**Flanged thermal mass flowmeter, 2 inch, for clean gas mains**

**Who needs it and why**
- Plants that run air, nitrogen, argon and carbon dioxide mains need mass flow for billing and leak finding, without pressure and temperature correction.
- The transmitter sits in a cabinet up to 300 m away. The meter carries only its sensing and the electronics close to it.

**Fits into**
- Pipe flanges to ASME B16.5, NPS 2 Class 150, raised face, on schedule 40 pipe
- 375 mm between the meter's own two gasket faces
- At least 0.8 m of straight pipe upstream
- Two M20 x 1.5 cable entries; 24 V DC supply

**Targets**
- Air flow 10 to 800 kg/h, in one direction
- Error within 2% of reading
- Gas at -40 to +180 °C; 19 bar at 38 °C, 14 bar at 180 °C; proof test at 30 bar
- Outdoors at -40 to +60 °C, IP67
- At most 3 W
- At most 260 mm from pipe axis to top, as other pipes run above
- At most 10 kg, so that one fitter can lift it

**Service and safety**
- The sensing part comes out for cleaning while the meter stays in the pipe, and goes back without recalibration.
- Electronics can be changed while the line is under pressure.
- Nothing in the gas may shed particles or vapour.
- If a sensing element breaks, gas must not reach the electronics.
- The wiring space must not open without a tool.

**Business**
- 3,000 a year
- Factory cost at most €700
- Processes and suppliers are open.

The designer's answer:

## What the brief demands

Proof pressure, 180 °C gas and repeatable refitting govern the wetted parts. Rain, a 60 °C day and the 260 mm height govern the head. At 3,000 a year, tooling is worth paying for where it saves metal or joints.

## Getting the sensor in and out of the pipe

1. **A removable probe in a short spool.** Sensors welded into the pipe wall would save a seal, but cleaning would mean unbolting the whole meter. A probe through a branch comes out upward. With 0.8 m of straight pipe, 15 bores of 52.5 mm, I leave the bore open, without a flow conditioner.

2. **A cast tube between forged flanges.** Milling the tee from solid needs a block of about 274 x 64 x 105 mm, or 14.7 kg, for a part of about 2 kg. The cost aim rules that out, so the tube is investment cast in 316L (CF3M). The flanges are forged separately, in dual-certified 316/316L. Each is 50.5 mm long and the tube 274 mm, which makes 375 mm.

3. **A metal seal.** Fluorocarbon rubber stands 180 °C but stiffens well before -40 °C; silicone stands both but can give off vapour. A silvered alloy 718 C-ring avoids both faults. It is squeezed from 1.6 to 1.3 mm between the stem and a flat seat in the branch.

4. **A hard stop sets depth and squeeze.** The stem's collar lands on the branch top, so the spanner cannot change either. The M30 x 1.5 union nut gets 50 N·m. With friction factors of 0.2 to 0.13, 50/(K x 0.030) gives 8 to 13 kN. The C-ring takes an estimated 4.5 kN, to be tested. The proof pressure, inside the ring's 22.2 mm contact circle, takes 3 MPa x 387 mm² = 1.2 kN. At least 2 kN stays on the collar.

5. **A tongue sets direction.** A 4 mm key in a 4.2 mm groove holds the probe within about one degree, counting the 0.1 mm of play round the stem. Outside its groove, the key props the nut 1 mm above the branch, where no thread can catch. A probe turned the wrong way therefore cannot be screwed down.

## Measuring with two small sleeves

6. **Two Pt100s, side by side across the flow.** One reads the gas and the other is heated above it. In line, the second would stand in the first one's wake. The sleeves are 3 mm across with 3.4 mm between them. The chips sit 1.1 mm above the pipe axis.

7. **A moulded tip.** Separate tubes welded to a turned base add two pressure joints. Metal injection moulding makes base, sleeves and guard arch in one piece of 316L. The 0.4 mm walls need core pins held at both ends, so the bores run through and welded stoppers close them. At 30 bar the wall sees 3 x 1.5/0.4 = 11 MPa.

8. **Copper round each chip.** An oxygen-free copper spacer is brazed into each sleeve and the chip soldered into it. Nickel legs 19 mm long keep the copper leads from cooling the chip.

9. **Heater current of 90 mA.** Holding a 15 K difference at full flow takes an estimated 0.63 W, still to be tested. In the coldest gas the element has about 90 ohms: 0.09² x 90 = 0.73 W.

## Keeping heat and gas out of the head

10. **A stem as a thermal neck.** From collar to neck adapter there are 48 mm of steel with a section of 337 mm²: 15 x 0.000337/0.048 = 0.105 W/K. A head of 0.05 m² sheds roughly 0.5 W/K. On a 60 °C day with gas at 180 °C it settles near 85 °C in the shade, including its own heat. Full sun, 1,000 W/m², puts 13 W on the 129 mm cover, and each watt absorbed adds 1/(0.5 + 0.105) = 1.7 K. A 10 mm neck would put the head above 120 °C even in the shade.

11. **A keyed epoxy plug.** The stem's 10 mm bore narrows to 5 mm, with epoxy on both sides. Gas from a broken sleeve wedges the epoxy under the waist. Quartz powder fills the bore below.

## A head that can be wired in the rain

12. **Die-cast aluminium housing and cover.** Stainless steel is nearly three times as dense and would need far more machining. Powder coat protects the outside. The head's axis lies 12 mm upstream of the stem.

13. **Cone-point screws hold the head.** Four M5 screws stand 0.2 mm lower than their seats in the spigot and so draw the housing down. Flange screws would need a wider neck.

14. **Rubber only outside the gas.** The EPDM O-rings are squeezed by 25% at the neck (2 mm in 1.5), 20% at the rim (1.5 in 1.2) and 23% at the cover (3 in 2.3).

15. **A clamp locks the cover.** It presses on the cover's bead, so the cover can stop at any angle. 1 N·m on its M4 screw gives about 1,250 N, of which some 500 N reach the bead.

## How each piece is made

- Measuring tube: investment cast; runs, bore and branch turned, groove milled.
- Flanges: forged, turned, drilled.
- Stem, neck adapter, stoppers: turned from 316L bar.
- Sensor tip: metal injection moulded, weld face and socket milled.
- Spacers: turned from copper, broached square.
- Potting: filled epoxy, poured under vacuum.
- Union nut: turned from 36 mm hexagon bar, silvered inside against galling.
- Housing, cover: die cast with draft; threads and seal faces machined.
- Cover clamp: milled. Earth clamps: laser cut and bent.
- Board cap: injection moulded PBT. Board: varnished FR4.
- Bought: Pt100s with leads, C-ring, key, O-rings, screws, washers, entry plugs and gaskets, connector.

## Order of assembly

1. Weld the flanges to the tube.
2. Weld the stoppers on and braze the spacers into the tip; leak test; solder in the Pt100s.
3. Draw the leads through the stem and weld on the tip. Press in the tongue, slide on the nut, weld on the adapter.
4. Fill with powder and pot. Crimp the plug on afterwards, as it cannot pass the waist.
5. Lay in the C-ring, lower the probe, tighten and lock the nut; pressure test.
6. Fit O-rings and earth clamps to the housing, lower it into the adapter and tighten the neck screws.
7. Plug in the board, then screw down board and cap.
8. Calibrate; fit entry plugs, cover and clamp.

## Verdict on the brief

- Pipe flanges and 375 mm length: met; bolting and faces follow the standard, but the hubs are 13 mm shorter than its weld neck.
- Height: met in service, 227.5 mm. The probe must rise about 83 mm to come out, so under pipes at 260 mm the head has to come off first.
- Mass: met, 8.35 kg calculated.
- Power: met on average at full heat, 24 V x 0.105 A = 2.5 W; missed in short peaks while sending data, at an estimated 0.165 A or 4 W. Before release, a limiter at 3 W / 24 V = 0.125 A with a capacitor behind it must cap them, and the supply current must be measured while it sends. The model still lacks both the limiter and this capacitor.
- 300 m cable: data link to be tested; with 1.5 mm² cores the supply loses only 7 ohms x 0.165 A = 1.2 V, or 0.9 V at the capped 0.125 A.
- Cable entries: met, two M20 x 1.5.
- Clean gas path: met for vapour, as only 316/316L and the silvered seal touch the gas; particles to be tested.
- Electronics changed under pressure: met; the board lies outside the pressure boundary.
- Pressure ratings and 30 bar proof: to be tested. The pipe run's thinnest wall, 3.6 mm, sees 3 x 26.25/3.6 = 22 MPa.
- Gas and ambient temperatures: to be tested, above all the board near 85 °C and the foot of the epoxy near 120 °C, both in the shade. Before release the sun's share must be worked out against the board parts' limits; if it is too much, the head needs a sunshade, which the model lacks.
- Flow range and 2% error, with 0.8 m of straight pipe: to be tested.
- IP67: to be tested.
- Refitting without recalibration: to be tested; depth and angle are fixed mechanically.
- Gas barrier after a breakage: to be tested.
- Opening only with a tool: to be tested. Two hands can overcome the friction, 0.15 x 500 N x 0.064 m = 5 N·m at the bead and as much again at the rim below, but the turning cover then climbs against the clamp's nose. An A4-70 clamp screw yields at 450 MPa x 8.8 mm² = 4 kN, three times its 1,250 N, so forcing it takes about 3 x 10 = 30 N·m.
- €700: not costed. The cast tube, moulded tip and die-cast head serve it.

Trade-offs I accept, and one open check:
- Every removal of the probe needs a new C-ring.
- The chips' solder contains lead, for its 290 °C melting point.
- The board must be unplugged before the head comes off.
- The board header's footprint must still be checked against its data sheet.

design.py (build123d, millimetres) builds the pieces and their assembly, and ends with product, the parts list, where each made piece names the folder of its shop programs. Its other words: bodies: what moves as one, the first standing still; joins: how the copies of a body hold; joints: a tree, each at 0 in the pose drawn; after: joints that move first; holds_by: the pair that keeps a setting, or hand, or load; flexible: thin and springy; stops: copies that meet at the end of a range; order: each copy with the way it comes from, and how far; show: about six seconds of the product at work; stands: false if it is held, hung or bolted down; mounted: what a wall, door or bench holds; comes_out: pulls right out; in_place: wound, tied or threaded where it sits; yearly: how many are made in a year; spec: the ratings, loads, sizes and flows of such a product; harnesses: wires and cables with their ends, holds and runs, cut to length; fills: oil, gas, sand, potting or vacuum in a vessel, not drawn; tolerances: datums, sizes and fits that matter, by piece. Part 1 of 2:

FILE: design.py
"""Flanged thermal mass flowmeter, NPS 2 Class 150, with a connection head for a remote transmitter."""
from math import cos, radians, sin, tan

from build123d import *


# Flange: ASME B16.5 NPS 2 Class 150, raised face, on a weld neck 13 shorter than the standard's; z from the gasket face
FACE_TO_FACE = 375
FLANGE_R, FLANGE_T, FLANGE_L = 76.2, 19.1, 50.5
RAISED_R, RAISED_H = 46.05, 1.6
HUB_R, HUB_END, HUB_FILLET = 39, 44, 4
BOLT_CIRCLE, BOLT_HOLE, BOLTS = 120.65, 19.05, 4
PIPE_R, BORE_R = 30.15, 26.25  # NPS 2 schedule 40
LIP_H, LIP_L = 0.4, 1.6  # fusion lip on each side of a girth weld
AXIS_Z = FLANGE_R

# Measuring tube; heights from the pipe's axis
TUBE_END = FACE_TO_FACE / 2 - FLANGE_L
TEE_R, TEE_END = 32, 48.5
RINGS, RING_W, RING_DEPTH = (122, 125), 0.8, 0.3
BRANCH_SIDE = [(26.5, 16), (22, 31, 30), (17.3, 42, 20), (16.6, 58.5)]
BRANCH_SHOULDER, BRANCH_TOP, BRANCH_BORE_R = BRANCH_SIDE[-1][1], 73, 10
LAND_R, LAND_TOP = 16.2, 60.5
GUSSET_T, GUSSET_FOOT, GUSSET_TOP, BLEND = 5, 30, 57, 2
ARROW, ARROW_H = [(-11, 2.4), (13, 2.4), (13, 4.6), (24, 0)], 0.8
UNION_R, PITCH = 15, 1.5  # M30 x 1.5
RELIEF_W, RELIEF_DEPTH = 3, 1.15  # run-out of the 1.5 threads
SEAT_R, SEAT_Z, MOUTH_W, MOUTH_H = 12, 56, 0.8, 1.4
SEAL_D, SEAL_H, SEAL_WALL, SEAL_GAP = 23.8, 1.6, 0.25, 1.3  # metal C-ring, free and fitted
TONGUE_W, TONGUE_L, TONGUE_FLOOR = 4, 10, 9.4  # parallel key DIN 6885 A
TONGUE_DROP = 12.5  # out of its groove it holds the nut 1 above the branch, where no thread catches
KEYSEAT_W, GROOVE_W, GROOVE_L = TONGUE_W - 0.04, TONGUE_W + 0.2, TONGUE_DROP + 0.5

# Probe
STEM_R, STEM_BORE_R, PROBE_R, PILOT_R = 11.5, 5, 9.5, SEAT_R - 0.1
STEM_Z, COLLAR_Z, COLLAR_T, COLLAR_R = SEAT_Z + SEAL_GAP, BRANCH_TOP, 5, 14
TONGUE_Z = COLLAR_Z - TONGUE_DROP + TONGUE_L / 2
PLAY = 0.05  # a side, off each spigot
LEAD_IN = 2  # length of the cones that take the neck and cover O-rings in
WAIST_R, WAIST_Z, WAIST_L, DRILL_POINT = 2.5, 117, 5, 140  # gas from a broken sleeve wedges the potting under this waist
POTTING_H, POTTING_DROP = 20, 1
TIP_Z, BASE_H, BASE_SIDE, BASE_END_R, CUP_DEPTH = 27, 8, 3.5, 7, 6
SOCKET_R, SOCKET_DEPTH = 7.5, 1.7
SLEEVE_Y, SLEEVE_END, SLEEVE_R, SLEEVE_WALL, THIN_L, ROOT_END = 3.2, 29, 1.5, 0.4, 15, 10.5
POCKET_R = SLEEVE_R - SLEEVE_WALL
ARCH_Y, ARCH_KNEE, ARCH_END, ARCH_T, ARCH_W = 9, 32, 38, 2, 4
SPACER_R, SPACER_L, PASSAGE, PASSAGE_MOUTH, STOPPER_L = POCKET_R - 0.03, 5, 1, 1.6, 0.6
SPACER_Z = TIP_Z - SLEEVE_END + STOPPER_L
CHIP = (0.6, 0.8, 3)
CHIP_X, CHIP_Z = (CHIP[0] - PASSAGE) / 2, SPACER_Z + SPACER_L / 2
LEG_D, LEG_L, LEG_PITCH, SPLAY_L = 0.25, 19, 0.4, 5  # long nickel legs keep the copper wires from cooling the Pt100
SPLICE_D, SPLICE_L, SPLICE_PITCH = 1.8, 8, 1.9  # PTFE shrink tube over the weld of each leg to its two wires

# Union nut
NUT_Z, NUT_AF, HEX_H, NUT_H, NUT_COLLAR_R = 61.5, 36, 14, 24, 17.5
NUT_DEPTH, NUT_HOLE_R = COLLAR_Z + COLLAR_T - NUT_Z, STEM_R + 0.2
LOCK_Z, LOCK_L, NUT_TURN = 20, 5, -5

# Neck
ADAPTER_Z, ADAPTER_R, ADAPTER_H = 126, 36, 18
ADAPTER_FLOOR, ADAPTER_HOLE_R, NECK_R = 4, 10, 27
REGISTER_R, REGISTER_DEPTH = 28, 8.2  # wide enough for the O-ring to pass the screw holes
NECK_SCREW_D, NECK_SCREW_L, NECK_SCREW_DROP, NECK_SCREW_ANGLES = 5, 12, 4.5, range(25, 360, 90)
PAD_R, PAD_H, SPIGOT_L, SPIGOT_BORE_R = 33.5, 1.5, 13.7, 22
RAIN_CORD, RAIN_GAP = 1.5, 1.2  # the O-ring round the pad keeps rain off the bare spigot
NECK_CORD, NECK_GROOVE_R, NECK_GROOVE_W, NECK_RING_DROP = 2, 25.5, 2.8, 11.2
POINT_D, CONE_PILOT, CONE_DEPTH, CONE_LIFT = 1.25, 1.5, 3, 0.2  # the seats lie higher than the screws, which draw the pad down

# Housing; origin under the middle of the bowl, which stands upstream of the stem
HOUSING_Z, HEAD_OFFSET = ADAPTER_Z + ADAPTER_H + PAD_H, 12
BOWL_R, BOWL_H, BOWL_CORNER, RIM_R, RIM_T = 58, 31, 4, 63, 3
ROOM_R, FLOOR_T, DRAFT = 53, 3.5, 1.5
COVER_THREAD_R, THROAT_H, SEAL_BORE_R, SEAL_LAND_H = 57.5, 20, 58.5, 8  # M115 x 1.5
COVER_RING_BORE, COVER_CORD, COVER_GROOVE_R, COVER_GROOVE_W = 112, 3, 56.2, 4
ENTRY_Y, ENTRY_Z, ENTRY_FACE, BOSS_R, BOSS_L = 36, 14.5, 60, 13, 44
ENTRY_D, ENTRY_THREAD_L, ENTRY_L = 20, 12, 36  # cable entries M20 x 1.5, EN 60423
PLUG_D, PLUG_H, PLUG_L, PLUG_KEY = 24, 2.8, 9, 8
GASKET_T, GASKET_GAP = 1, 0.8
LUG_AT, LUG_H, LOCK_LUG_W = 72, 12, 13
EARTH_LUG_W, EARTH_POST_W, EARTH_ANGLE = 10.8, 10.2, 75  # both fill their saddles, so that no wire slips by
POST_AT, POST_W, POST_TOP, BOARD_ANGLES = 46.5, 8, 20.5, (0, 100, 260)
POST_ANGLES = (*BOARD_ANGLES, 180)
RESTS, REST_R = [(-12, -15), (-12, 15)], 2  # carry the board beside its terminal
SCREW_D, SCREW_PITCH, SCREW_CORE, SCREW_CLEAR, SCREW_L, TAP_DEPTH, DRILL_DEPTH = 4, 0.7, 3.3, 4.5, 12, 11.5, 14

# Cover; z from its rim
COVER_Z, COVER_H, COVER_TURN = HOUSING_Z + BOWL_H, 51, 40
BEAD_R, BEAD_H, BAND_R, BAND_H = 64.5, 3.5, 62.8, 16
GRIP_R, CROWN_R, CROWN_RISE, FLUTES, FLUTE_W, FLUTE_DEPTH = 61.5, 60.5, 2.5, 8, 23, 1.2
DISH_R, DISH_DEPTH, SLOT_W, SLOT_DEPTH = 39, 5, 10, 4.2
CEILING, COVER_ROOM_R, COVER_THREAD_END = 43, 56, 21

# Cover clamp and earth clamps
CLAMP_R, CLAMP_H, NOSE_W, NOSE_TOP, NOSE_BLEND = 5.5, 10, 7, 7.5, 2.2
NOSE_REACH = LUG_AT - BAND_R - 0.2
HEEL_X, HEEL_LIFT, SOLE_LIFT, CLAMP_CBORE, CLAMP_SEAT = 3, 0.2, 0.7, 7.5, 4.3
SADDLE_T, SADDLE_W, SADDLE_L, SADDLE_H, WASHER_T, PLATE_T = 1, 13, 9, 6, 0.5, 0.8

# Board and its cap
BOARD_R, BOARD_FLAT, BOARD_T, BOARD_HOLE = 52, 16, 1.6, 4.3
CAP_T, CAP_H, EAR_T, EAR_R, EAR_AT = 1.5, 6, 2, 14, 55
TERMINAL_W, TERMINAL_DEPTH = 24, 13  # the bay that the cap leaves open
CAP_Z = POST_TOP + BOARD_T

# Probe harness; its plug, JST PAP-08V-S with gilded contacts, hangs under the board and latches in J2
HEADER_X, HEADER_L, HEADER_W, HEADER_PITCH, LEADS, MATED_H = 22, 18, 5.3, 2, 8, 10
WIRE, BUNDLE_D = "AWG28 PTFE", 2.7  # silvered strands, for 200 C
SHEATH_D, SHEATH_DEPTH = 3.3, 5  # polyolefin shrink tube for 135 C over the coil; its foot is cast in
COIL_R, COIL_RISE, COIL_PITCH = 18.5, 10, 6  # stores in the neck what the plug needs to reach out over the throat
LEAD_OUT_H, LEAD_OUT_R = 6, 2  # keeps the bend at the potting over two diameters
RISER_L, COIL_L, HOLD_DEPTH = 83, 140, 2  # free lengths under and over the potting, counted from this deep in it

ON_BASE = (Align.CENTER, Align.CENTER, Align.MIN)
HANGING = (Align.CENTER, Align.CENTER, Align.MAX)
LEAN = tan(radians(DRAFT))


def polar(r, angle):
    return r * cos(radians(angle)), r * sin(radians(angle))


def section(*corners, plane=Plane.XZ):
    """A closed outline through corners (u, v) or (u, v, radius)."""
    with BuildSketch(plane) as sketch:
        with BuildLine():
            Polyline([corner[:2] for corner in corners], close=True)
        make_face()
        for u, v, radius in (corner for corner in corners if len(corner) == 3):
            fillet(sketch.vertices().sort_by_distance((u, v))[0], radius)
    return sketch.sketch


def band(r0, r1, z, width):
    """The section of a groove or ring, centred on z."""
    return section((r0, z - width / 2), (r1, z - width / 2), (r1, z + width / 2), (r0, z + width / 2))


def weld_end(z):
    return [(PIPE_R + LIP_H, z), (PIPE_R, z - LIP_L)]


FLANGE_FRONT = [(BORE_R, 0), (RAISED_R, 0), (RAISED_R + 0.4, RAISED_H), (FLANGE_R - 1, RAISED_H), (FLANGE_R, RAISED_H + 1)]
FLANGE_BACK = [*weld_end(FLANGE_L), (PIPE_R, HUB_END, 5), (HUB_R, FLANGE_T, HUB_FILLET), (FLANGE_R - 1, FLANGE_T), (FLANGE_R, FLANGE_T - 1)]


def make_flange():
    with BuildPart() as flange:
        revolve(section(*FLANGE_FRONT, *FLANGE_BACK[::-1], (BORE_R, FLANGE_L)))
        with PolarLocations(BOLT_CIRCLE / 2, BOLTS, 180 / BOLTS):
            Hole(BOLT_HOLE / 2)
    return flange.part


TUBE_RUN = [*weld_end(TUBE_END), (PIPE_R, TEE_END + 1, 0.8), (TEE_R, TEE_END)]
BRANCH_BORE = [(SEAT_R + MOUTH_W, BRANCH_TOP), (SEAT_R, BRANCH_TOP - MOUTH_H), (SEAT_R, SEAT_Z), (BRANCH_BORE_R + 0.3, SEAT_Z), (BRANCH_BORE_R, SEAT_Z - 0.5)]
BRANCH_END = [(UNION_R - 1.1, BRANCH_TOP), (UNION_R, BRANCH_TOP - 1.1), (UNION_R, LAND_TOP), (LAND_R, LAND_TOP), (LAND_R, BRANCH_SHOULDER)]


def make_measuring_tube():
    with BuildPart() as tube:
        run = [(x, r, *radius) for r, x, *radius in TUBE_RUN]
        other_run = [(-x, *rest) for x, *rest in run[::-1]]
        revolve(section((TUBE_END, 0), *run, *other_run, (-TUBE_END, 0), plane=Plane.XZ.rotated((180, 0, 0))), Axis.X)  # tee and runs
        revolve(section((0, BRANCH_SIDE[0][1]), *BRANCH_SIDE, *BRANCH_END[::-1], (0, BRANCH_TOP)))
        fillet(tube.edges().filter_by(GeomType.BSPLINE), BLEND)
        with BuildPart() as gussets:
            top = BRANCH_SIDE[-1][0] - 0.5
            extrude(section((-GUSSET_FOOT - 1, PIPE_R), (GUSSET_FOOT + 1, PIPE_R), (top, GUSSET_TOP), (-top, GUSSET_TOP)), GUSSET_T / 2, both=True)
            fillet(gussets.edges().group_by(Axis.Z)[1], 1.5)
        fillet(tube.edges(Select.NEW), 1)
        with BuildPart():  # flow arrow, cast on
            extrude(section(*ARROW, *[(x, -z) for x, z in ARROW[-2::-1]]), TEE_R + 1, dir=(0, -1, 0))
            Cylinder(TEE_R + ARROW_H, 2 * TEE_END, rotation=(0, 90, 0), mode=Mode.INTERSECT)
        revolve(band(UNION_R - RELIEF_DEPTH, LAND_R, LAND_TOP + RELIEF_W / 2, RELIEF_W), mode=Mode.SUBTRACT)
        with BuildSketch(*[Plane.YZ.offset(side * x) for x in RINGS for side in (1, -1)]):
            Circle(TEE_R)
            Circle(PIPE_R - RING_DEPTH, mode=Mode.SUBTRACT)
        extrude(amount=RING_W / 2, both=True, mode=Mode.SUBTRACT)
        Cylinder(BORE_R, 2 * TUBE_END, rotation=(0, 90, 0), mode=Mode.SUBTRACT)
        revolve(section((0, BRANCH_TOP), *BRANCH_BORE, (BRANCH_BORE_R, 0), (0, 0)), mode=Mode.SUBTRACT)
        with BuildSketch(Plane.XZ), Locations((0, BRANCH_TOP)):  # groove for the tongue, which turns the probe square to the flow
            SlotOverall(2 * GROOVE_L, GROOVE_W, rotation=90)
        extrude(amount=-TEE_R, mode=Mode.SUBTRACT)
    return tube.part


STEM_FOOT, STEM_TOP = TIP_Z - SOCKET_DEPTH + 0.2, ADAPTER_Z + ADAPTER_FLOOR
POTTING_TOP = STEM_TOP - POTTING_DROP
POTTING_FOOT = POTTING_TOP - POTTING_H
STEM_LOWER = [(SOCKET_R - PLAY - 0.3, STEM_FOOT), (SOCKET_R - PLAY, STEM_FOOT + 0.3), (SOCKET_R - PLAY, TIP_Z), (PROBE_R - 0.4, TIP_Z),
              (PROBE_R, TIP_Z + 1), (PROBE_R, STEM_Z), (PILOT_R - 0.3, STEM_Z), (PILOT_R, STEM_Z + 0.6), (PILOT_R, COLLAR_Z), (COLLAR_R, COLLAR_Z)]
STEM_UPPER = [(ADAPTER_HOLE_R - PLAY - 0.3, STEM_TOP), (ADAPTER_HOLE_R - PLAY, STEM_TOP - 0.3), (ADAPTER_HOLE_R - PLAY, ADAPTER_Z),
              (STEM_R, ADAPTER_Z), (STEM_R, COLLAR_Z + COLLAR_T), (COLLAR_R, COLLAR_Z + COLLAR_T)]
POINT_SLOPE = 1 / tan(radians(DRILL_POINT / 2))
WAIST_CONE = (STEM_BORE_R - WAIST_R) * POINT_SLOPE
WAIST = [(STEM_BORE_R, WAIST_Z + WAIST_L + WAIST_CONE), (WAIST_R, WAIST_Z + WAIST_L), (WAIST_R, WAIST_Z), (STEM_BORE_R, WAIST_Z - WAIST_CONE)]


def make_stem():
    """Heights count from the measuring point, on the pipe's axis."""
    with BuildPart() as stem:
        revolve(section((STEM_BORE_R, STEM_FOOT), *STEM_LOWER, *STEM_UPPER[::-1], (STEM_BORE_R, STEM_TOP), *WAIST))
        with BuildSketch(Plane.XZ.offset(-TONGUE_FLOOR)), Locations((0, TONGUE_Z)):
            SlotOverall(TONGUE_L, KEYSEAT_W, rotation=90)
        extrude(amount=-TONGUE_W, mode=Mode.SUBTRACT)
    return stem.part


SLEEVES, THIN_TOP = [(0, -SLEEVE_Y), (0, SLEEVE_Y)], THIN_L - SLEEVE_END


def tip_outside():
    sleeve = revolve(section((0, -CUP_DEPTH), (2.7, -CUP_DEPTH), (2, -ROOT_END), (1.9, THIN_TOP + 2), (SLEEVE_R, THIN_TOP),
                             (SLEEVE_R, -SLEEVE_END), (0, -SLEEVE_END)), mode=Mode.PRIVATE)
    with BuildPart() as tip:
        revolve(section((0, 0), (PROBE_R, 0), (PROBE_R, -BASE_SIDE), (BASE_END_R, 0.3 - BASE_H), (0, -BASE_H)))  # the cone finds the bore
        with BuildSketch(Plane.YZ) as arch:  # guards the sleeves and guides the gas
            Polygon((ARCH_Y, 0), (-ARCH_Y, 0), (-ARCH_Y, -ARCH_KNEE), (0, -ARCH_END), (ARCH_Y, -ARCH_KNEE), align=None)
            fillet(arch.vertices().sort_by(Axis.Y)[:3], 5)
            offset(amount=-ARCH_T, mode=Mode.SUBTRACT)
        extrude(amount=ARCH_W / 2, both=True, taper=8)
        with Locations(SLEEVES):
            add(sleeve)
    return tip.part


def tip_hollow(stock=0):
    """The weld socket less its stock for milling, the cup, and the sleeves' bores, whose cores run on into the mould and so stay centred."""
    socket, end = SOCKET_R - stock, -SLEEVE_END - 2
    bore = revolve(section((0, -CUP_DEPTH), (1.9, -CUP_DEPTH), (1.35, -ROOT_END), (POCKET_R, THIN_TOP), (POCKET_R, end), (0, end)), mode=Mode.PRIVATE)
    with BuildPart() as hollow:
        revolve(section((0, 0), (socket + 0.2, 0), (socket, -0.2), (socket, -SOCKET_DEPTH), (SOCKET_R - 0.4, -SOCKET_DEPTH),
                        (SOCKET_R - 1.2, -CUP_DEPTH, 0.8), (0, -CUP_DEPTH)))
        with Locations(SLEEVES):
            add(bore)
    return hollow.part


def make_sensor_tip():
    outside, hollow = tip_outside(), tip_hollow()
    with BuildPart() as tip:
        add(outside)
        add(hollow, mode=Mode.SUBTRACT)
    return tip.part


STOPPER = [(SPACER_R - 0.15, STOPPER_L), (SPACER_R, STOPPER_L - 0.25), (SPACER_R, 0), (SLEEVE_R, 0)]


def make_stopper():
    with BuildPart() as stopper:
        revolve(section((0, STOPPER_L), *STOPPER, (SLEEVE_R, -SLEEVE_WALL), (0, -SLEEVE_WALL)))
    return stopper.part


def make_spacer():
    """Heat bridge from a Pt100 to its sleeve. It slips in either way up, and braze fills the gap."""
    with BuildPart() as spacer:
        Cylinder(SPACER_R, SPACER_L, align=ON_BASE)
        with Locations(Pos(0, 0, SPACER_L), Rot(180, 0, 0)):
            CounterSinkHole(PASSAGE / 4, PASSAGE_MOUTH / 2, PASSAGE, 90)
        Box(PASSAGE, PASSAGE, SPACER_L, align=ON_BASE, mode=Mode.SUBTRACT)
    return spacer.part


def make_potting():
    """Seals the stem and takes the pull of the wires."""
    with BuildPart() as potting:
        revolve(section((0, POTTING_TOP), (STEM_BORE_R, POTTING_TOP), *WAIST, (STEM_BORE_R, POTTING_FOOT), (0, POTTING_FOOT)))
        with Locations((0, 0, POTTING_TOP)):  # the epoxy also runs between the wires
            CounterBoreHole(BUNDLE_D / 2, SHEATH_D / 2, SHEATH_DEPTH)
    return potting.part


NUT_OUTSIDE = [(NUT_COLLAR_R - 0.6, NUT_H), (NUT_COLLAR_R, NUT_H - 0.6), (NUT_COLLAR_R, HEX_H), (NUT_COLLAR_R + 3.5, HEX_H - 2),
               (NUT_COLLAR_R + 3.5, 2), (NUT_COLLAR_R, 0)]


def make_union_nut():
    with BuildPart() as nut:
        with BuildSketch():
            RegularPolygon(NUT_AF / 2, 6, major_radius=False)
        extrude(amount=NUT_H)
        revolve(section(*NUT_OUTSIDE, (UNION_R + 0.3, 0), (UNION_R, 0.3), (UNION_R, NUT_DEPTH), (NUT_HOLE_R, NUT_DEPTH),
                        (NUT_HOLE_R, NUT_H - 0.5), (NUT_HOLE_R + 0.5, NUT_H)), mode=Mode.INTERSECT)
        revolve(band(NUT_HOLE_R, UNION_R + 0.2, NUT_DEPTH - RELIEF_W / 2, RELIEF_W), mode=Mode.SUBTRACT)
        with BuildSketch(Plane.XZ), Locations((0, LOCK_Z)):
            Circle(SCREW_D / 2)
        extrude(amount=NUT_AF / 2, mode=Mode.SUBTRACT)
    return nut.part


ADAPTER_INSIDE = [(REGISTER_R + 0.5, ADAPTER_H), (REGISTER_R, ADAPTER_H - 0.5), (REGISTER_R, ADAPTER_H - REGISTER_DEPTH),
                  (NECK_R, ADAPTER_H - REGISTER_DEPTH - LEAD_IN), (NECK_R, ADAPTER_FLOOR), (ADAPTER_HOLE_R, ADAPTER_FLOOR)]


def radial(r, angle, z):
    """A place whose z axis points away from the upright axis."""
    return Rot(0, 0, angle) * Pos(r, 0, z) * Rot(0, 90, 0)


def make_neck_adapter():
    with BuildPart() as adapter:
        revolve(section(*ADAPTER_INSIDE, (ADAPTER_HOLE_R, 0.3), (ADAPTER_HOLE_R + 0.3, 0), (ADAPTER_R, 0), (ADAPTER_R, ADAPTER_H)))
        chamfer(adapter.edges().filter_by(GeomType.CIRCLE).group_by(SortBy.RADIUS)[-1], 0.5)
        with Locations([radial(ADAPTER_R, angle, ADAPTER_H - NECK_SCREW_DROP) for angle in NECK_SCREW_ANGLES]):
            Hole(NECK_SCREW_D / 2, ADAPTER_R - NECK_GROOVE_R)
    return adapter.part


THROAT_TOP = BOWL_H + THROAT_H
THROAT = [(COVER_THREAD_R - 1.1, THROAT_TOP), (COVER_THREAD_R, THROAT_TOP - 1.1), (COVER_THREAD_R, BOWL_H + SEAL_LAND_H),
          (SEAL_BORE_R - 2 * PLAY, BOWL_H + SEAL_LAND_H - 0.5), (SEAL_BORE_R - 2 * PLAY, BOWL_H)]
SPIGOT_END, REGISTER_END = -PAD_H - SPIGOT_L, -PAD_H - REGISTER_DEPTH + 0.2
SPIGOT = [(NECK_R - PLAY - 0.3, SPIGOT_END), (NECK_R - PLAY, SPIGOT_END + 0.3), (NECK_R - PLAY, REGISTER_END - 1),
          (REGISTER_R - PLAY, REGISTER_END), (REGISTER_R - PLAY, -PAD_H), (PAD_R, -PAD_H), (PAD_R, RAIN_GAP - PAD_H), (ADAPTER_R, RAIN_GAP - PAD_H)]
CONE_SEATS = [Pos(HEAD_OFFSET, 0) * radial(REGISTER_R - PLAY, angle, CONE_LIFT - PAD_H - NECK_SCREW_DROP) for angle in NECK_SCREW_ANGLES]
POINT_AT = REGISTER_R - PLAY + CONE_LIFT - (NECK_SCREW_D - POINT_D) / 2
NECK_PLANE, NECK_AXIS = Plane.XZ.shift_origin((HEAD_OFFSET, 0, 0)), Axis((HEAD_OFFSET, 0, 0), (0, 0, 1))
ENTRIES = [Pos(-ENTRY_FACE, y, ENTRY_Z) * Rot(0, -90, 0) for y in (-ENTRY_Y, ENTRY_Y)]
LUGS = ((180, LOCK_LUG_W), (EARTH_ANGLE, EARTH_LUG_W))


def housing_room():
    """The inside of the bowl, round the posts for the board and the shield clamp."""
    with BuildPart() as room:
        top = THROAT_TOP + 1
        revolve(section((0, FLOOR_T), (ROOM_R, FLOOR_T), (ROOM_R + (top - FLOOR_T) * LEAN, top), (0, top), plane=Plane.YZ))
        with BuildSketch(Plane.XY.offset(POST_TOP)):
            for angle in POST_ANGLES:
                SlotCenterPoint(polar(ROOM_R, angle), polar(POST_AT, angle), POST_W)
            with Locations((-POST_AT, 0)):
                Circle(EARTH_POST_W / 2)
            with Locations(RESTS):
                Circle(REST_R)
        extrude(amount=POST_TOP, dir=(0, 0, -1), taper=-2.5, mode=Mode.SUBTRACT)
        fillet(room.edges().group_by(Axis.Z)[0], 1.5)
        revolve(section((0, SPIGOT_END - 1), (SPIGOT_BORE_R, SPIGOT_END - 1), (SPIGOT_BORE_R + 0.8, FLOOR_T), (0, FLOOR_T), plane=NECK_PLANE), NECK_AXIS)
    return room.part


def housing_outside():
    with BuildPart() as housing:
        revolve(section((0, 0), (BOWL_R - 0.6, 0, BOWL_CORNER), (BOWL_R, BOWL_H - RIM_T - 3, 2), (RIM_R - 0.2, BOWL_H - RIM_T, 1.5),
                        (RIM_R, BOWL_H), *THROAT[::-1], (0, THROAT_TOP)))
        with BuildSketch(*ENTRIES):
            Circle(BOSS_R)
        extrude(amount=BOSS_L, dir=(1, 0, 0), taper=-1)
        fillet(housing.edges(Select.NEW), 1.2)
        with BuildSketch(Plane.XY.offset(BOWL_H)):
            for angle, width in LUGS:
                SlotCenterPoint(polar(BOWL_R, angle), polar(LUG_AT, angle), width)
        extrude(amount=LUG_H, dir=(0, 0, -1), taper=DRAFT)
        with BuildSketch(Plane.XY.offset(BOWL_H - LUG_H)):  # the lugs are cored out from below
            for angle, width in LUGS:
                with PolarLocations(BOWL_R + 4.5, 1, angle):
                    RectangleRounded(8, width - 5, 1.5)
        extrude(amount=LUG_H - RIM_T, taper=4, mode=Mode.SUBTRACT)
        fillet(housing.edges(Select.LAST).group_by(Axis.Z)[-1], 0.8)
        revolve(section((0, SPIGOT_END), *SPIGOT, (ADAPTER_R + 0.5, 0), (0, 0), plane=NECK_PLANE), NECK_AXIS)
    return housing.part


def make_housing():
    with BuildPart() as housing:
        add(housing_outside())
        add(housing_room(), mode=Mode.SUBTRACT)
        revolve(Pos(HEAD_OFFSET, 0) * band(NECK_GROOVE_R, NECK_R, -PAD_H - NECK_RING_DROP, NECK_GROOVE_W), NECK_AXIS, mode=Mode.SUBTRACT)
        with Locations(CONE_SEATS):
            CounterSinkHole(CONE_PILOT / 2, NECK_SCREW_D / 2, CONE_DEPTH, 90)
        revolve(band(COVER_GROOVE_R, SEAL_BORE_R, BOWL_H + SEAL_LAND_H / 2, COVER_GROOVE_W), mode=Mode.SUBTRACT)
        revolve(band(COVER_THREAD_R - RELIEF_DEPTH, SEAL_BORE_R, BOWL_H + SEAL_LAND_H + RELIEF_W / 2, RELIEF_W), mode=Mode.SUBTRACT)
        with Locations(ENTRIES):
            for d, depth in ((ENTRY_D, ENTRY_THREAD_L), (ENTRY_D - PITCH, ENTRY_L)):
                Cylinder(d / 2, depth, align=HANGING, mode=Mode.SUBTRACT)
        with Locations([(*polar(LUG_AT, angle), BOWL_H) for angle, _ in LUGS]):
            Hole(SCREW_D / 2, LUG_H)
        with Locations([(*polar(POST_AT, angle), POST_TOP) for angle in POST_ANGLES]):
            Hole(SCREW_D / 2, TAP_DEPTH)
            Hole(SCREW_CORE / 2, DRILL_DEPTH)
    return housing.part


COVER_MOUTH = [(SEAL_BORE_R + 1, 0), (SEAL_BORE_R, LEAD_IN), (SEAL_BORE_R, SEAL_LAND_H)]


def make_cover():
    with BuildPart() as flute:
        revolve(section((GRIP_R - FLUTE_DEPTH, BAND_H), (BEAD_R, BAND_H), (BEAD_R, COVER_H), (CROWN_R - FLUTE_DEPTH, COVER_H), plane=Plane.YZ))
        with BuildSketch(Plane.XY.offset(BAND_H)), Locations((GRIP_R - 1, 0)):
            Trapezoid(FLUTE_W + 8, 6, 40, rotation=90)
        extrude(amount=COVER_H, dir=(CROWN_R - GRIP_R, 0, COVER_H - BAND_H), mode=Mode.INTERSECT)
    with BuildPart() as cover:
        dish, slot, relief_top = COVER_H - DISH_DEPTH, COVER_H - SLOT_DEPTH, COVER_THREAD_END + RELIEF_W
        revolve(section((BEAD_R, 0), (BEAD_R - 0.15, BEAD_H), (BAND_R, BEAD_H), (BAND_R - 0.3, BAND_H, 0.6), (GRIP_R, BAND_H),
                        (CROWN_R, COVER_H - CROWN_RISE, 2.5), (DISH_R + 3, COVER_H, 1.5), (DISH_R, dish, 1.5), (0, dish),
                        (0, CEILING), (COVER_ROOM_R - 0.5, CEILING, 1.5), (COVER_ROOM_R, relief_top), (COVER_THREAD_R, relief_top),
                        (COVER_THREAD_R, SEAL_LAND_H + 1), *COVER_MOUTH[::-1]))
        revolve(band(COVER_ROOM_R, COVER_THREAD_R + 0.2, relief_top - RELIEF_W / 2, RELIEF_W), mode=Mode.SUBTRACT)
        with PolarLocations(0, FLUTES, -90 / FLUTES):
            add(flute.part, mode=Mode.SUBTRACT)
        for plane in (Plane.XZ, Plane.YZ):  # slots for a bar that loosens the cover
            extrude(section((-SLOT_W / 2, slot, 1.5), (SLOT_W / 2, slot, 1.5), (SLOT_W / 2 + 2, COVER_H), (-SLOT_W / 2 - 2, COVER_H), plane=plane),
                    BEAD_R, both=True, mode=Mode.SUBTRACT)
        with BuildSketch(Plane.XY.offset(CEILING)) as pockets:  # the crown is cored out between the slots
            Circle(COVER_ROOM_R - 2.5)
            Circle(DISH_R + 3, mode=Mode.SUBTRACT)
            for angle in (0, 90):
                Rectangle(2 * BEAD_R, SLOT_W + 7, rotation=angle, mode=Mode.SUBTRACT)
            fillet(pockets.vertices(), 3)
        extrude(amount=SLOT_DEPTH, taper=20, mode=Mode.SUBTRACT)
        fillet(cover.edges(Select.LAST).group_by(Axis.Z)[-1], 1)
    return cover.part


def clamp_outline():
    with BuildSketch() as outline:
        Circle(CLAMP_R)
        Rectangle(NOSE_REACH, NOSE_W, align=(Align.MIN, Align.CENTER))
        fillet(outline.vertices().group_by(Axis.X)[-2], NOSE_BLEND)
        Circle(NOSE_REACH, mode=Mode.INTERSECT)
    return outline.sketch


def make_cover_clamp():
    """The nose meets the cover's bead first; the screw then rocks the clamp onto its heel. Heights count from the lug."""
    with BuildPart() as clamp:
        Cylinder(CLAMP_R, CLAMP_H, align=ON_BASE)
        chamfer(clamp.edges().group_by(Axis.Z)[-1], 0.5)
        extrude(Pos(0, 0, BEAD_H) * clamp_outline(), NOSE_TOP - BEAD_H)
        split(bisect_by=Plane.XY.offset(HEEL_LIFT))
        with Locations((-HEEL_X, 0)):
            Box(2 * CLAMP_R, 2 * CLAMP_R, SOLE_LIFT, align=(Align.MIN, Align.CENTER, Align.MIN), mode=Mode.SUBTRACT)
        with Locations((0, 0, CLAMP_H)):
            CounterBoreHole(SCREW_CLEAR / 2, CLAMP_CBORE / 2, CLAMP_H - CLAMP_SEAT)
    return clamp.part


def make_earth_clamp():
    """A saddle over a lug or post; its legs keep the wire in and the saddle from turning."""
    with BuildPart() as saddle:
        out, inside, foot = SADDLE_W / 2, SADDLE_W / 2 - SADDLE_T, SADDLE_T - SADDLE_H
        extrude(section((out, foot), (out, SADDLE_T, 2 * SADDLE_T), (-out, SADDLE_T, 2 * SADDLE_T), (-out, foot),
                        (-inside, foot), (-inside, 0, SADDLE_T), (inside, 0, SADDLE_T), (inside, foot), plane=Plane.YZ), SADDLE_L / 2, both=True)
        Hole(SCREW_CLEAR / 2)
    return saddle.part


BOARD_SCREWS = [polar(POST_AT, angle) for angle in BOARD_ANGLES]


def board_outline():
    """Round, with a flat that leaves room for the cables."""
    with BuildSketch() as outline:
        Circle(BOARD_R)
        split(bisect_by=Plane.YZ.offset(-BOARD_FLAT))
        fillet(outline.vertices().group_by(Axis.X)[0], 4)
    return outline.sketch


def cap_outline(inset=0, ears=False):
    with BuildSketch() as outline:
        with Locations(Rot(0, 0, 180)):
            Circle(BOARD_R - inset)
        split(bisect_by=Plane.YZ.offset(inset - BOARD_FLAT))
        with Locations((-BOARD_FLAT, 0)):
            Rectangle(2 * (TERMINAL_DEPTH + inset), TERMINAL_W + 2 * inset, mode=Mode.SUBTRACT)
        if not ears:
            with Locations([Rot(0, 0, angle) * Pos(EAR_AT, 0) for angle in BOARD_ANGLES]):
                Circle(EAR_R + inset, mode=Mode.SUBTRACT)
        fillet(outline.vertices(), 2)
    return outline.sketch


def make_board_cap():
    """Covers the circuit, and leaves only the terminal to the installer."""
    foot = cap_outline(ears=True)
    hood, room = ([cap_outline(inset), Pos(0, 0, height) * cap_outline(inset + height * LEAN)] for inset, height in ((0.2, CAP_H), (0.2 + CAP_T, CAP_H - CAP_T)))
    with BuildPart() as cap:
        extrude(foot, EAR_T)
        loft(hood, ruled=True)
        loft(room, ruled=True, mode=Mode.SUBTRACT)
        fillet(cap.edges(Select.LAST).group_by(Axis.Z)[-1], 0.5)
        with Locations(BOARD_SCREWS):
            Hole(SCREW_CLEAR / 2)
    return cap.part


def make_board():
    with BuildPart() as board:
        extrude(board_outline(), BOARD_T)
        with Locations(BOARD_SCREWS):
            Hole(BOARD_HOLE / 2)
    return board.part


# Bought parts
def make_process_seal():
    with BuildPart() as seal:
        with BuildSketch(Plane.XZ), Locations(((SEAL_D - SEAL_H) / 2, 0)):
            Circle(SEAL_H / 2)
            Circle(SEAL_H / 2 - SEAL_WALL, mode=Mode.SUBTRACT)
            with Locations((-0.8 * SEAL_H, 0)):  # open toward the gas, which spreads it
                Rectangle(SEAL_H, SEAL_H, mode=Mode.SUBTRACT)
        revolve()
    return seal.part


def make_tongue():
    with BuildPart() as key:
        with BuildSketch():
            SlotOverall(TONGUE_L, TONGUE_W)
        extrude(amount=TONGUE_W)
        chamfer(key.edges().filter_by(Plane.XY), 0.2)
    return key.part


def make_pt100():
    """The chip and its two insulated legs, which splay to the splices where its four wires begin."""
    top = CHIP[2] / 2
    with BuildPart() as leg:
        for place in ((0, LEG_PITCH / 2, top), (0, LEG_PITCH / 2, top + LEG_L - SPLAY_L), (SPLICE_PITCH / 2, 0, top + LEG_L)):
            with BuildSketch(Plane(place)):
                Circle(LEG_D / 2)
        loft(ruled=True)
        with Locations(place):
            Cylinder(SPLICE_D / 2, SPLICE_L, align=ON_BASE)
    with BuildPart() as chip:
        Box(*CHIP)
        with PolarLocations(0, 2):
            add(leg.part)
    return chip.part


def make_o_ring(bore, cord):
    with BuildPart() as ring:
        Torus((bore + cord) / 2, cord / 2)
    return ring.part


def make_screw(d, length, key, head_d=0, head_h=0, point_d=0):
    """A socket screw: ISO 4762 with a head, ISO 4027 with a cone point, ISO 4026 with neither."""
    with BuildPart() as screw:
        Cylinder(d / 2, length, align=HANGING)
        chamfer(screw.edges().group_by(Axis.Z)[0], (d - point_d) / 2 if point_d else 0.12 * d)
        if head_d:
            Cylinder(head_d / 2, head_h, align=ON_BASE)
        with BuildSketch(Plane.XY.offset(head_h)):
            RegularPolygon(key / 2, 6, major_radius=False)
        extrude(amount=-0.55 * d, mode=Mode.SUBTRACT)
    return screw.part


def make_washer(thickness, bore=4.3, d=9):
    with BuildPart() as washer:
        revolve(band(bore / 2, d / 2, thickness / 2, thickness))
    return washer.part


def make_entry_plug():
    with BuildPart() as plug:
        revolve(section((0, PLUG_H), (PLUG_D / 2, PLUG_H, 1), (PLUG_D / 2, 0), (ENTRY_D / 2, 0), (ENTRY_D / 2, -PLUG_L), (0, -PLUG_L)))
        with BuildSketch(Plane.XY.offset(PLUG_H)):
            RegularPolygon(PLUG_KEY / 2, 6, major_radius=False)
        extrude(amount=-5, mode=Mode.SUBTRACT)
    return plug.part

if __name__ == "__main__":
    flange, stopper, spacer, pt100, plug, saddle = make_flange(), make_stopper(), make_spacer(), make_pt100(), make_entry_plug(), make_earth_clamp()
    screw, neck_screw = make_screw(SCREW_D, SCREW_L, 3, 7, 4), make_screw(NECK_SCREW_D, NECK_SCREW_L, 2.5, point_d=POINT_D)
    washer, plate, gasket = make_washer(WASHER_T), make_washer(PLATE_T), make_washer(GASKET_T, ENTRY_D, PLUG_D)
    pipe = Pos(0, 0, AXIS_Z)
    nut = pipe * Pos(0, 0, NUT_Z) * Rot(0, 0, NUT_TURN)
    rim = pipe * Pos(0, 0, ADAPTER_Z + ADAPTER_H)
    head = pipe * Pos(-HEAD_OFFSET, 0, HOUSING_Z)
    pockets = [pipe * Pos(x, y, SPACER_Z) for x, y in SLEEVES]
    earths = [head * Pos(-POST_AT, 0, POST_TOP), head * Rot(0, 0, EARTH_ANGLE) * Pos(LUG_AT, 0, BOWL_H - LUG_H) * Rot(180, 0, 0)]
    assembly = Compound(children=[
        pipe * make_measuring_tube(),  # Measuring tube-1
        *[pipe * Rot(0, turn, 0) * Pos(0, 0, -FACE_TO_FACE / 2) * flange for turn in (90, -90)],  # Flange
        pipe * Pos(0, 0, SEAT_Z + SEAL_GAP / 2) * make_process_seal(),  # Process seal-1
        pipe * make_stem(),  # Stem-1
        pipe * radial(TONGUE_FLOOR, 90, TONGUE_Z) * make_tongue(),  # Tongue-1
        pipe * Pos(0, 0, TIP_Z) * make_sensor_tip(),  # Sensor tip-1
        *[place * Pos(0, 0, -STOPPER_L) * stopper for place in pockets],  # Stopper
        *[place * spacer for place in pockets],  # Spacer
        *[pipe * Pos(x + CHIP_X, y, CHIP_Z) * pt100 for x, y in SLEEVES],  # Pt100
        pipe * make_potting(),  # Potting-1
        nut * make_union_nut(),  # Union nut-1
        nut * radial(STEM_R + LOCK_L, -90, LOCK_Z) * make_screw(SCREW_D, LOCK_L, 2),  # Lock screw-1
        pipe * Pos(0, 0, ADAPTER_Z) * make_neck_adapter(),  # Neck adapter-1
        *[rim * radial(POINT_AT + NECK_SCREW_L, angle, -NECK_SCREW_DROP) * neck_screw for angle in NECK_SCREW_ANGLES],  # Neck screw
        rim * Pos(0, 0, -NECK_RING_DROP) * make_o_ring(2 * NECK_GROOVE_R, NECK_CORD),  # Neck O-ring-1
        rim * Pos(0, 0, RAIN_GAP / 2) * make_o_ring(2 * PAD_R, RAIN_CORD),  # Rim O-ring-1
        head * make_housing(),  # Housing-1
        *[head * entry * Pos(0, 0, GASKET_GAP) * plug for entry in ENTRIES],  # Entry plug
        *[head * entry * gasket for entry in ENTRIES],  # Plug gasket
        *[place * plate for place in earths],  # Earth washer
        *[place * Pos(0, 0, PLATE_T) * saddle for place in earths],  # Earth clamp
        *[place * Pos(0, 0, PLATE_T + SADDLE_T) * washer for place in earths],  # Wave washer
        *[place * Pos(0, 0, PLATE_T + SADDLE_T + WASHER_T) * screw for place in earths],  # Earth screw
        head * Pos(0, 0, POST_TOP) * make_board(),  # Sensor board-1
        head * Pos(0, 0, CAP_Z) * make_board_cap(),  # Board cap-1
        *[head * Pos(x, y, CAP_Z + EAR_T) * washer for x, y in BOARD_SCREWS],  # Board washer
        *[head * Pos(x, y, CAP_Z + EAR_T + WASHER_T) * screw for x, y in BOARD_SCREWS],  # Board screw
        head * Pos(0, 0, BOWL_H + SEAL_LAND_H / 2) * make_o_ring(COVER_RING_BORE, COVER_CORD),  # Cover O-ring-1
        head * Pos(0, 0, BOWL_H) * Rot(0, 0, COVER_TURN) * make_cover(),  # Cover-1
        head * Pos(-LUG_AT, 0, BOWL_H) * make_cover_clamp(),  # Cover clamp-1
        head * Pos(-LUG_AT, 0, BOWL_H + CLAMP_SEAT) * screw,  # Clamp screw-1
    ])


def made(folder, material, finish, *threads):
    return {"folder": folder, "material": material, "finish": finish, "threads": list(threads)}


def thread(male, r, z0, z1, pitch=PITCH):
    return {"male": male, "d": 2 * r, "pitch": pitch, "from": [0, 0, z0], "to": [0, 0, z1]}


def stainless(size):
    return {"bought": size, "material": "stainless steel 316", "finish": "stainless steel"}


def o_ring(bore, cord):
    return {"bought": f"ORING {bore:g}x{cord:g} with silicone grease", "material": "rubber EPDM"}


def copies(name, count):
    return [f"{name}-{n + 1}" for n in range(count)]


def put(*names, way=(0, 0, 1), travel=60):
    return {"put": list(names), "from": list(way), "travel": travel}


def screw_joint(body, on, at, axis, pitch, turns, **more):
    return {"name": body, "type": "screw", "on": on, "moves": body, "at": at, "axis": axis, "pitch": pitch, "range": [0, turns * TURN], "comes_out": True, **more}


def on_stem(z, r=0, angle=0):
    return [*polar(r, angle), AXIS_Z + z]


def pt100_end(n):
    x, y = SLEEVES[n - 1]
    return {"on": f"Pt100-{n}", "by": "lead", "at": [x + CHIP_X, y, AXIS_Z + CHIP_Z + CHIP[2] / 2 + LEG_L + SPLICE_L], "out": UP,
            "row": [1, 0, 0], "pitch": SPLICE_PITCH}


def cast_in(z):
    return {"by": "Potting-1", "at": on_stem(z), "along": UP, "after": "Potting-1"}


def coil():
    """One turn from the potting to the plug. Its tube is shrunk on a former, so it folds back into the neck as the board comes down."""
    turn = [on_stem(POTTING_TOP + COIL_RISE + COIL_PITCH * angle / TURN, COIL_R * sin(radians(min(angle, 90, TURN - angle))), 180 + angle)
            for angle in range(30, TURN + 1, 30)]
    lead_out = [on_stem(POTTING_TOP), on_stem(POTTING_TOP + LEAD_OUT_H, LEAD_OUT_R, 180)]
    plug = on_stem(HOUSING_Z + POST_TOP - MATED_H, HEADER_X - HEAD_OFFSET)
    way = Spline(*map(Vector, [*lead_out, *turn, plug]), tangents=[Vector(UP)] * 2, tangent_scalars=(1, 1))
    return [[round(size, 2) for size in way @ (n / 30)] for n in range(1, 30)]


def four_wires(end, first_pin, nets, colours, amps):
    """The outer pins carry the current; the inner two sense the voltage at the same legs."""
    low, low_sense, high_sense, high = nets.split()
    wires = ((low, 1, amps), (f"{low_sense}>{low}", 1, 0), (f"{high_sense}>{high}", 2, 0), (high, 2, amps))
    return [[net, f"J2.{pin}", f"{end}.{leg}", f"{WIRE} {colours[leg - 1]}", load] for pin, (net, leg, load) in enumerate(wires, first_pin)]


def tolerances(*features):
    return {"general": "ISO 2768-mK", "features": list(features)}


def fit(r, z, size, x=0, y=0, **more):
    return {"at": [x + r, y, z], "size": size, **more}


WETTED, UP, TURN = "stainless steel 316L", [0, 0, 1], 360
CLAMP_AT = [-HEAD_OFFSET - LUG_AT, 0, AXIS_Z + COVER_Z]
LOCK_AT, LOCK_WAY = [0, 0, AXIS_Z + NUT_Z + LOCK_Z], [*polar(1, NUT_TURN - 90), 0]
COVER_TURNS = 14
NUT_TURNS = 26  # the nut is off its thread after 8, and then slides up the stem
FLANGE_GRADE = "ASTM A182 F316/F316L, dual certified"  # ASME B16.5 group 2.2, as is the tube's CF3M
PROBE_AND_HEAD = {1: ("Stem", "Tongue", "Sensor tip", "Potting", "Neck adapter", "Neck O-ring", "Rim O-ring", "Housing", "Cover O-ring",
                      "Sensor board", "Board cap"),
                  2: ("Stopper", "Spacer", "Pt100", "Entry plug", "Plug gasket", "Earth washer", "Earth clamp", "Wave washer", "Earth screw"),
                  3: ("Board washer", "Board screw"), 4: ("Neck screw",)}
product = {
    "name": "Flanged thermal mass flowmeter",
    "yearly": 3000,
    "pieces": {
        # The tube is CF3M, the casting grade of 316L, and its tee stays matt
        "Measuring tube": made("measuring_tube", WETTED, "stainless steel", thread(True, UNION_R, BRANCH_END[1][1], LAND_TOP + RELIEF_W)),
        "Flange": {**made("flange", "stainless steel 316", "stainless steel"), "grade": FLANGE_GRADE},
        "Stem": made("stem", WETTED, "stainless steel"),
        "Sensor tip": made("sensor_tip", WETTED, "stainless steel"),
        "Stopper": made("stopper", WETTED, "stainless steel"),
        "Spacer": made("spacer", "copper OFHC", "copper"),
        "Potting": made("potting", "cast epoxy", "black plastic"),
        "Union nut": made("union_nut", "stainless steel 316", "stainless steel", thread(False, UNION_R, 0, NUT_DEPTH - RELIEF_W)),  # silvered inside
        "Neck adapter": made("neck_adapter", WETTED, "stainless steel"),
        "Housing": made("housing", "aluminium A380", "#0166b8 paint", thread(True, COVER_THREAD_R, THROAT[1][1], BOWL_H + SEAL_LAND_H + RELIEF_W)),
        "Cover": made("cover", "aluminium A380", "#dcdcde paint", thread(False, COVER_THREAD_R, SEAL_LAND_H + 1, COVER_THREAD_END)),
        "Cover clamp": made("cover_clamp", "stainless steel 316", "stainless steel"),
        "Earth clamp": made("earth_clamp", "stainless steel 304", "stainless steel"),
        "Board cap": made("board_cap", "PBT-GF30 V0", "black plastic"),
        "Sensor board": made("sensor_board", "FR4", "green plastic"),
        "Process seal": {"bought": f"metal C-ring {SEAL_D} x {SEAL_H} x {SEAL_WALL} for inside pressure, alloy 718 aged, 40 um silver",
                         "material": "nickel alloy 718", "finish": "silver", "grams": 0.4, "flexible": True},
        "Tongue": stainless(f"parallel key DIN6885 A {TONGUE_W} x {TONGUE_W} x {TONGUE_L}, A4"),
        "Pt100": {"bought": "thin-film Pt100 heater and sensor 3 x 0.8 x 0.6 for flow probes, 100 mA 1.5 W, glass sealed, solderable metallised back, "
                            f"polyimide-covered nickel legs {LEG_L} long, four {WIRE} leads 300 long",
                  "material": "ceramic Al2O3", "finish": "white plastic", "grams": 0.1},  # the two differ only in the colours of their leads
        "Entry plug": {**stainless("blanking plug M20 x 1.5, hexagon socket, IP68"), "threads": [thread(True, ENTRY_D / 2, 0, -PLUG_L)]},
        "Plug gasket": {"bought": f"flat gasket for M20 entries, {ENTRY_D} x {PLUG_D} x {GASKET_T}", "material": "rubber EPDM", "finish": "black rubber"},
        "Lock screw": stainless(f"ISO4026 M{SCREW_D}x{LOCK_L} with thread lock"),
        "Neck screw": {**stainless(f"cone-point set screw ISO 4027 M{NECK_SCREW_D}x{NECK_SCREW_L} with sealing thread lock"),
                       "threads": [thread(True, NECK_SCREW_D / 2, 0, (NECK_SCREW_D - POINT_D) / 2 - NECK_SCREW_L, 0.8)]},
        "Clamp screw": stainless(f"ISO4762 M{SCREW_D}x{SCREW_L} with thread lock"),
        **{name: stainless(f"ISO4762 M{SCREW_D}x{SCREW_L}") for name in ("Earth screw", "Board screw")},
        **{name: stainless(f"DIN137 M{SCREW_D}") for name in ("Wave washer", "Board washer")},
        "Earth washer": stainless(f"ISO7089 M{SCREW_D}"),  # keeps the copper wire off the aluminium
        "Neck O-ring": o_ring(2 * NECK_GROOVE_R, NECK_CORD),
        "Rim O-ring": o_ring(2 * PAD_R, RAIN_CORD),
        "Cover O-ring": o_ring(COVER_RING_BORE, COVER_CORD),
    },
    "bodies": {
        "meter": ["Measuring tube-1"], "nut": ["Union nut-1"], "lock screw": ["Lock screw-1"],
        "probe": [copy for count, names in PROBE_AND_HEAD.items() for name in names for copy in copies(name, count)],
        "cover": ["Cover-1"], "clamp": ["Cover clamp-1"], "clamp screw": ["Clamp screw-1"],
    },
    "joins": [
        *[[flange, "Measuring tube-1", "weld"] for flange in copies("Flange", 2)],  # keyhole TIG through the wall, argon inside
        ["Sensor tip-1", "Stem-1", "weld"], ["Neck adapter-1", "Stem-1", "weld"],  # laser, the adapter from both sides; citric acid passivates them
        *[[stopper, "Sensor tip-1", "weld"] for stopper in copies("Stopper", 2)],  # laser
        *[[spacer, "Sensor tip-1", "braze"] for spacer in copies("Spacer", 2)],  # silver-copper-palladium, in vacuum; a helium test follows
        ["Pt100-1", "Spacer-1", "solder"], ["Pt100-2", "Spacer-2", "solder"],  # by induction; PbSn5Ag2.5 is soft, and melts at 290 C
        ["Tongue-1", "Stem-1", "press"],
        ["Potting-1", "Stem-1", "glue"],  # poured, and bonds as it cures
    ],
    # Nothing moves while it measures: these joints open the head for wiring and free the probe for cleaning.
    "joints": [
        screw_joint("lock screw", "nut", LOCK_AT, LOCK_WAY, SCREW_PITCH, 9),
        # 50 N m gives 8 to 13 kN: 4.5 close the C-ring, 1.2 bear the test pressure, and the rest holds the collar on the branch
        screw_joint("nut", "meter", LOCK_AT, UP, PITCH, NUT_TURNS, after={"lock screw": TURN}, holds_by=["Lock screw-1", "Stem-1"]),
        # Tongue and pilot are free after 16; beyond this range the collar takes the loose nut along, and the probe lifts right out
        {"name": "probe", "type": "slide", "on": "meter", "moves": "probe", "at": LOCK_AT, "axis": UP, "range": [0, NUT_TURNS * PITCH],
         "comes_out": True, "after": {"lock screw": TURN, "nut": NUT_TURNS * TURN}, "holds_by": ["Union nut-1", "Stem-1"]},
        screw_joint("clamp screw", "probe", CLAMP_AT, UP, SCREW_PITCH, 12),  # 1 N m puts 500 N on the cover's bead
        # The clamp lifts and swings aside on its slackened screw, and comes off with it
        {"name": "clamp", "type": "turn-slide", "on": "probe", "moves": "clamp", "at": CLAMP_AT, "axis": UP, "range": [0, SCREW_PITCH],
         "after": {"clamp screw": TURN}, "holds_by": ["Clamp screw-1", "Cover clamp-1"]},
        screw_joint("cover", "probe", [-HEAD_OFFSET, 0, AXIS_Z + COVER_Z], UP, PITCH, COVER_TURNS,
                    after={"clamp screw": TURN, "clamp.turn": 90}, holds_by=["Cover clamp-1", "Cover-1"]),
    ],
    "stops": [{"joint": joint, "at": 0, "between": pair} for joint, *pair in (
        ("nut", "Union nut-1", "Stem-1"), ("probe", "Stem-1", "Measuring tube-1"), ("cover", "Cover-1", "Housing-1"))],
    # Both entries ship plugged. On site a gland replaces one plug, and the transmitter's two twisted pairs go to J1: 24 V, 0 V, RS-485 B, A.
    # Their screen goes under the inner earth clamp, the plant's earth wire under the outer one. The probe harness crosses no joint.
    "harnesses": [{
        "name": "Probe", "after": "Stem-1",
        "ends": {"reference": pt100_end(1), "heater": pt100_end(2),
                 "J2": {"board": "Sensor board-1", "ref": "J2", "fitted_in_place": True}},  # the plug can't pass the waist: it is crimped on after potting
        "holds": {"potting foot": cast_in(POTTING_FOOT + HOLD_DEPTH), "potting top": cast_in(POTTING_TOP - HOLD_DEPTH)},
        "runs": [*[{"via": [end, RISER_L, "potting foot"], "cover": "twisted"} for end in ("reference", "heater")],
                 ["potting foot", POTTING_H - 2 * HOLD_DEPTH, "potting top"],
                 {"via": ["potting top", COIL_L, *coil(), "J2"], "cover": "shrink", "dressed": True}],
        "wires": [*four_wires("reference", 1, "REF_LO REF_N REF_P REF_HI", ("white", "red"), 0.00075),  # colours by IEC 60751
                  *four_wires("heater", 5, "SHUNT HEAT_N HEAT_P HEAT_HI", ("black", "yellow"), 0.09)],
    }],
    "fills": [{"in": "Sensor tip-1", "of": "potting", "litres": 0.00003},  # heat-conducting silicone round each Pt100
              {"in": "Stem-1", "of": "quartz sand", "litres": 0.0065}],  # ground fine; insulates from there up to the epoxy
    "order": [
        {"put": ["Measuring tube-1"]}, put("Flange-1", way=(-1, 0, 0)), put("Flange-2", way=(1, 0, 0)),
        {"group": "tip", "steps": [{"put": ["Sensor tip-1"]}, {"put": copies("Stopper", 2), "path": [[0, 0, -1], [20, 0, 0]]}, put(*copies("Spacer", 2))]},
        {"group": "probe", "steps": [{"put": ["@tip"]}, put(*copies("Pt100", 2)), put("Stem-1"), put("Tongue-1", way=(0, 1, 0)), put("Union nut-1", travel=80),
                                     put("Neck adapter-1"), {"put": ["Potting-1"], "in_place": "poured"}]},
        put("Process seal-1"), put("@probe", travel=100), put("Lock screw-1", way=LOCK_WAY),
        {"group": "housing", "steps": [{"put": ["Housing-1"]}, put("Rim O-ring-1", "Neck O-ring-1", way=(0, 0, -1)), put("Cover O-ring-1"),
                                       *[put(f"{name}-{n}", way=(0, 0, z)) for n, z in ((1, 1), (2, -1))
                                         for name in ("Earth washer", "Earth clamp", "Wave washer", "Earth screw")]]},
        put("@housing"),
        *[put(f"Neck screw-{n + 1}", way=(*polar(1, angle), 0)) for n, angle in enumerate(NECK_SCREW_ANGLES)],
        put("Sensor board-1"), put("Board cap-1"), put(*copies("Board washer", 3)), put(*copies("Board screw", 3)),
        *[{"group": f"plug {n}", "steps": [{"put": [f"Entry plug-{n}"]}, put(f"Plug gasket-{n}", way=(1, 0, 0))]} for n in (1, 2)],
        put("@plug 1", way=(-1, 0, 0)), put("@plug 2", way=(-1, 0, 0)),
        put("Cover-1"), put("Cover clamp-1"), put("Clamp screw-1"),
    ],
    "show": [{"move": {joint: to}, "seconds": seconds} for joint, to, seconds in (
        ("clamp screw", TURN, 0.5), ("clamp.turn", 90, 0.5), ("cover", COVER_TURNS * TURN, 2), ("cover", 0, 2), ("clamp.turn", 0, 0.5), ("clamp screw", 0, 0.5))],
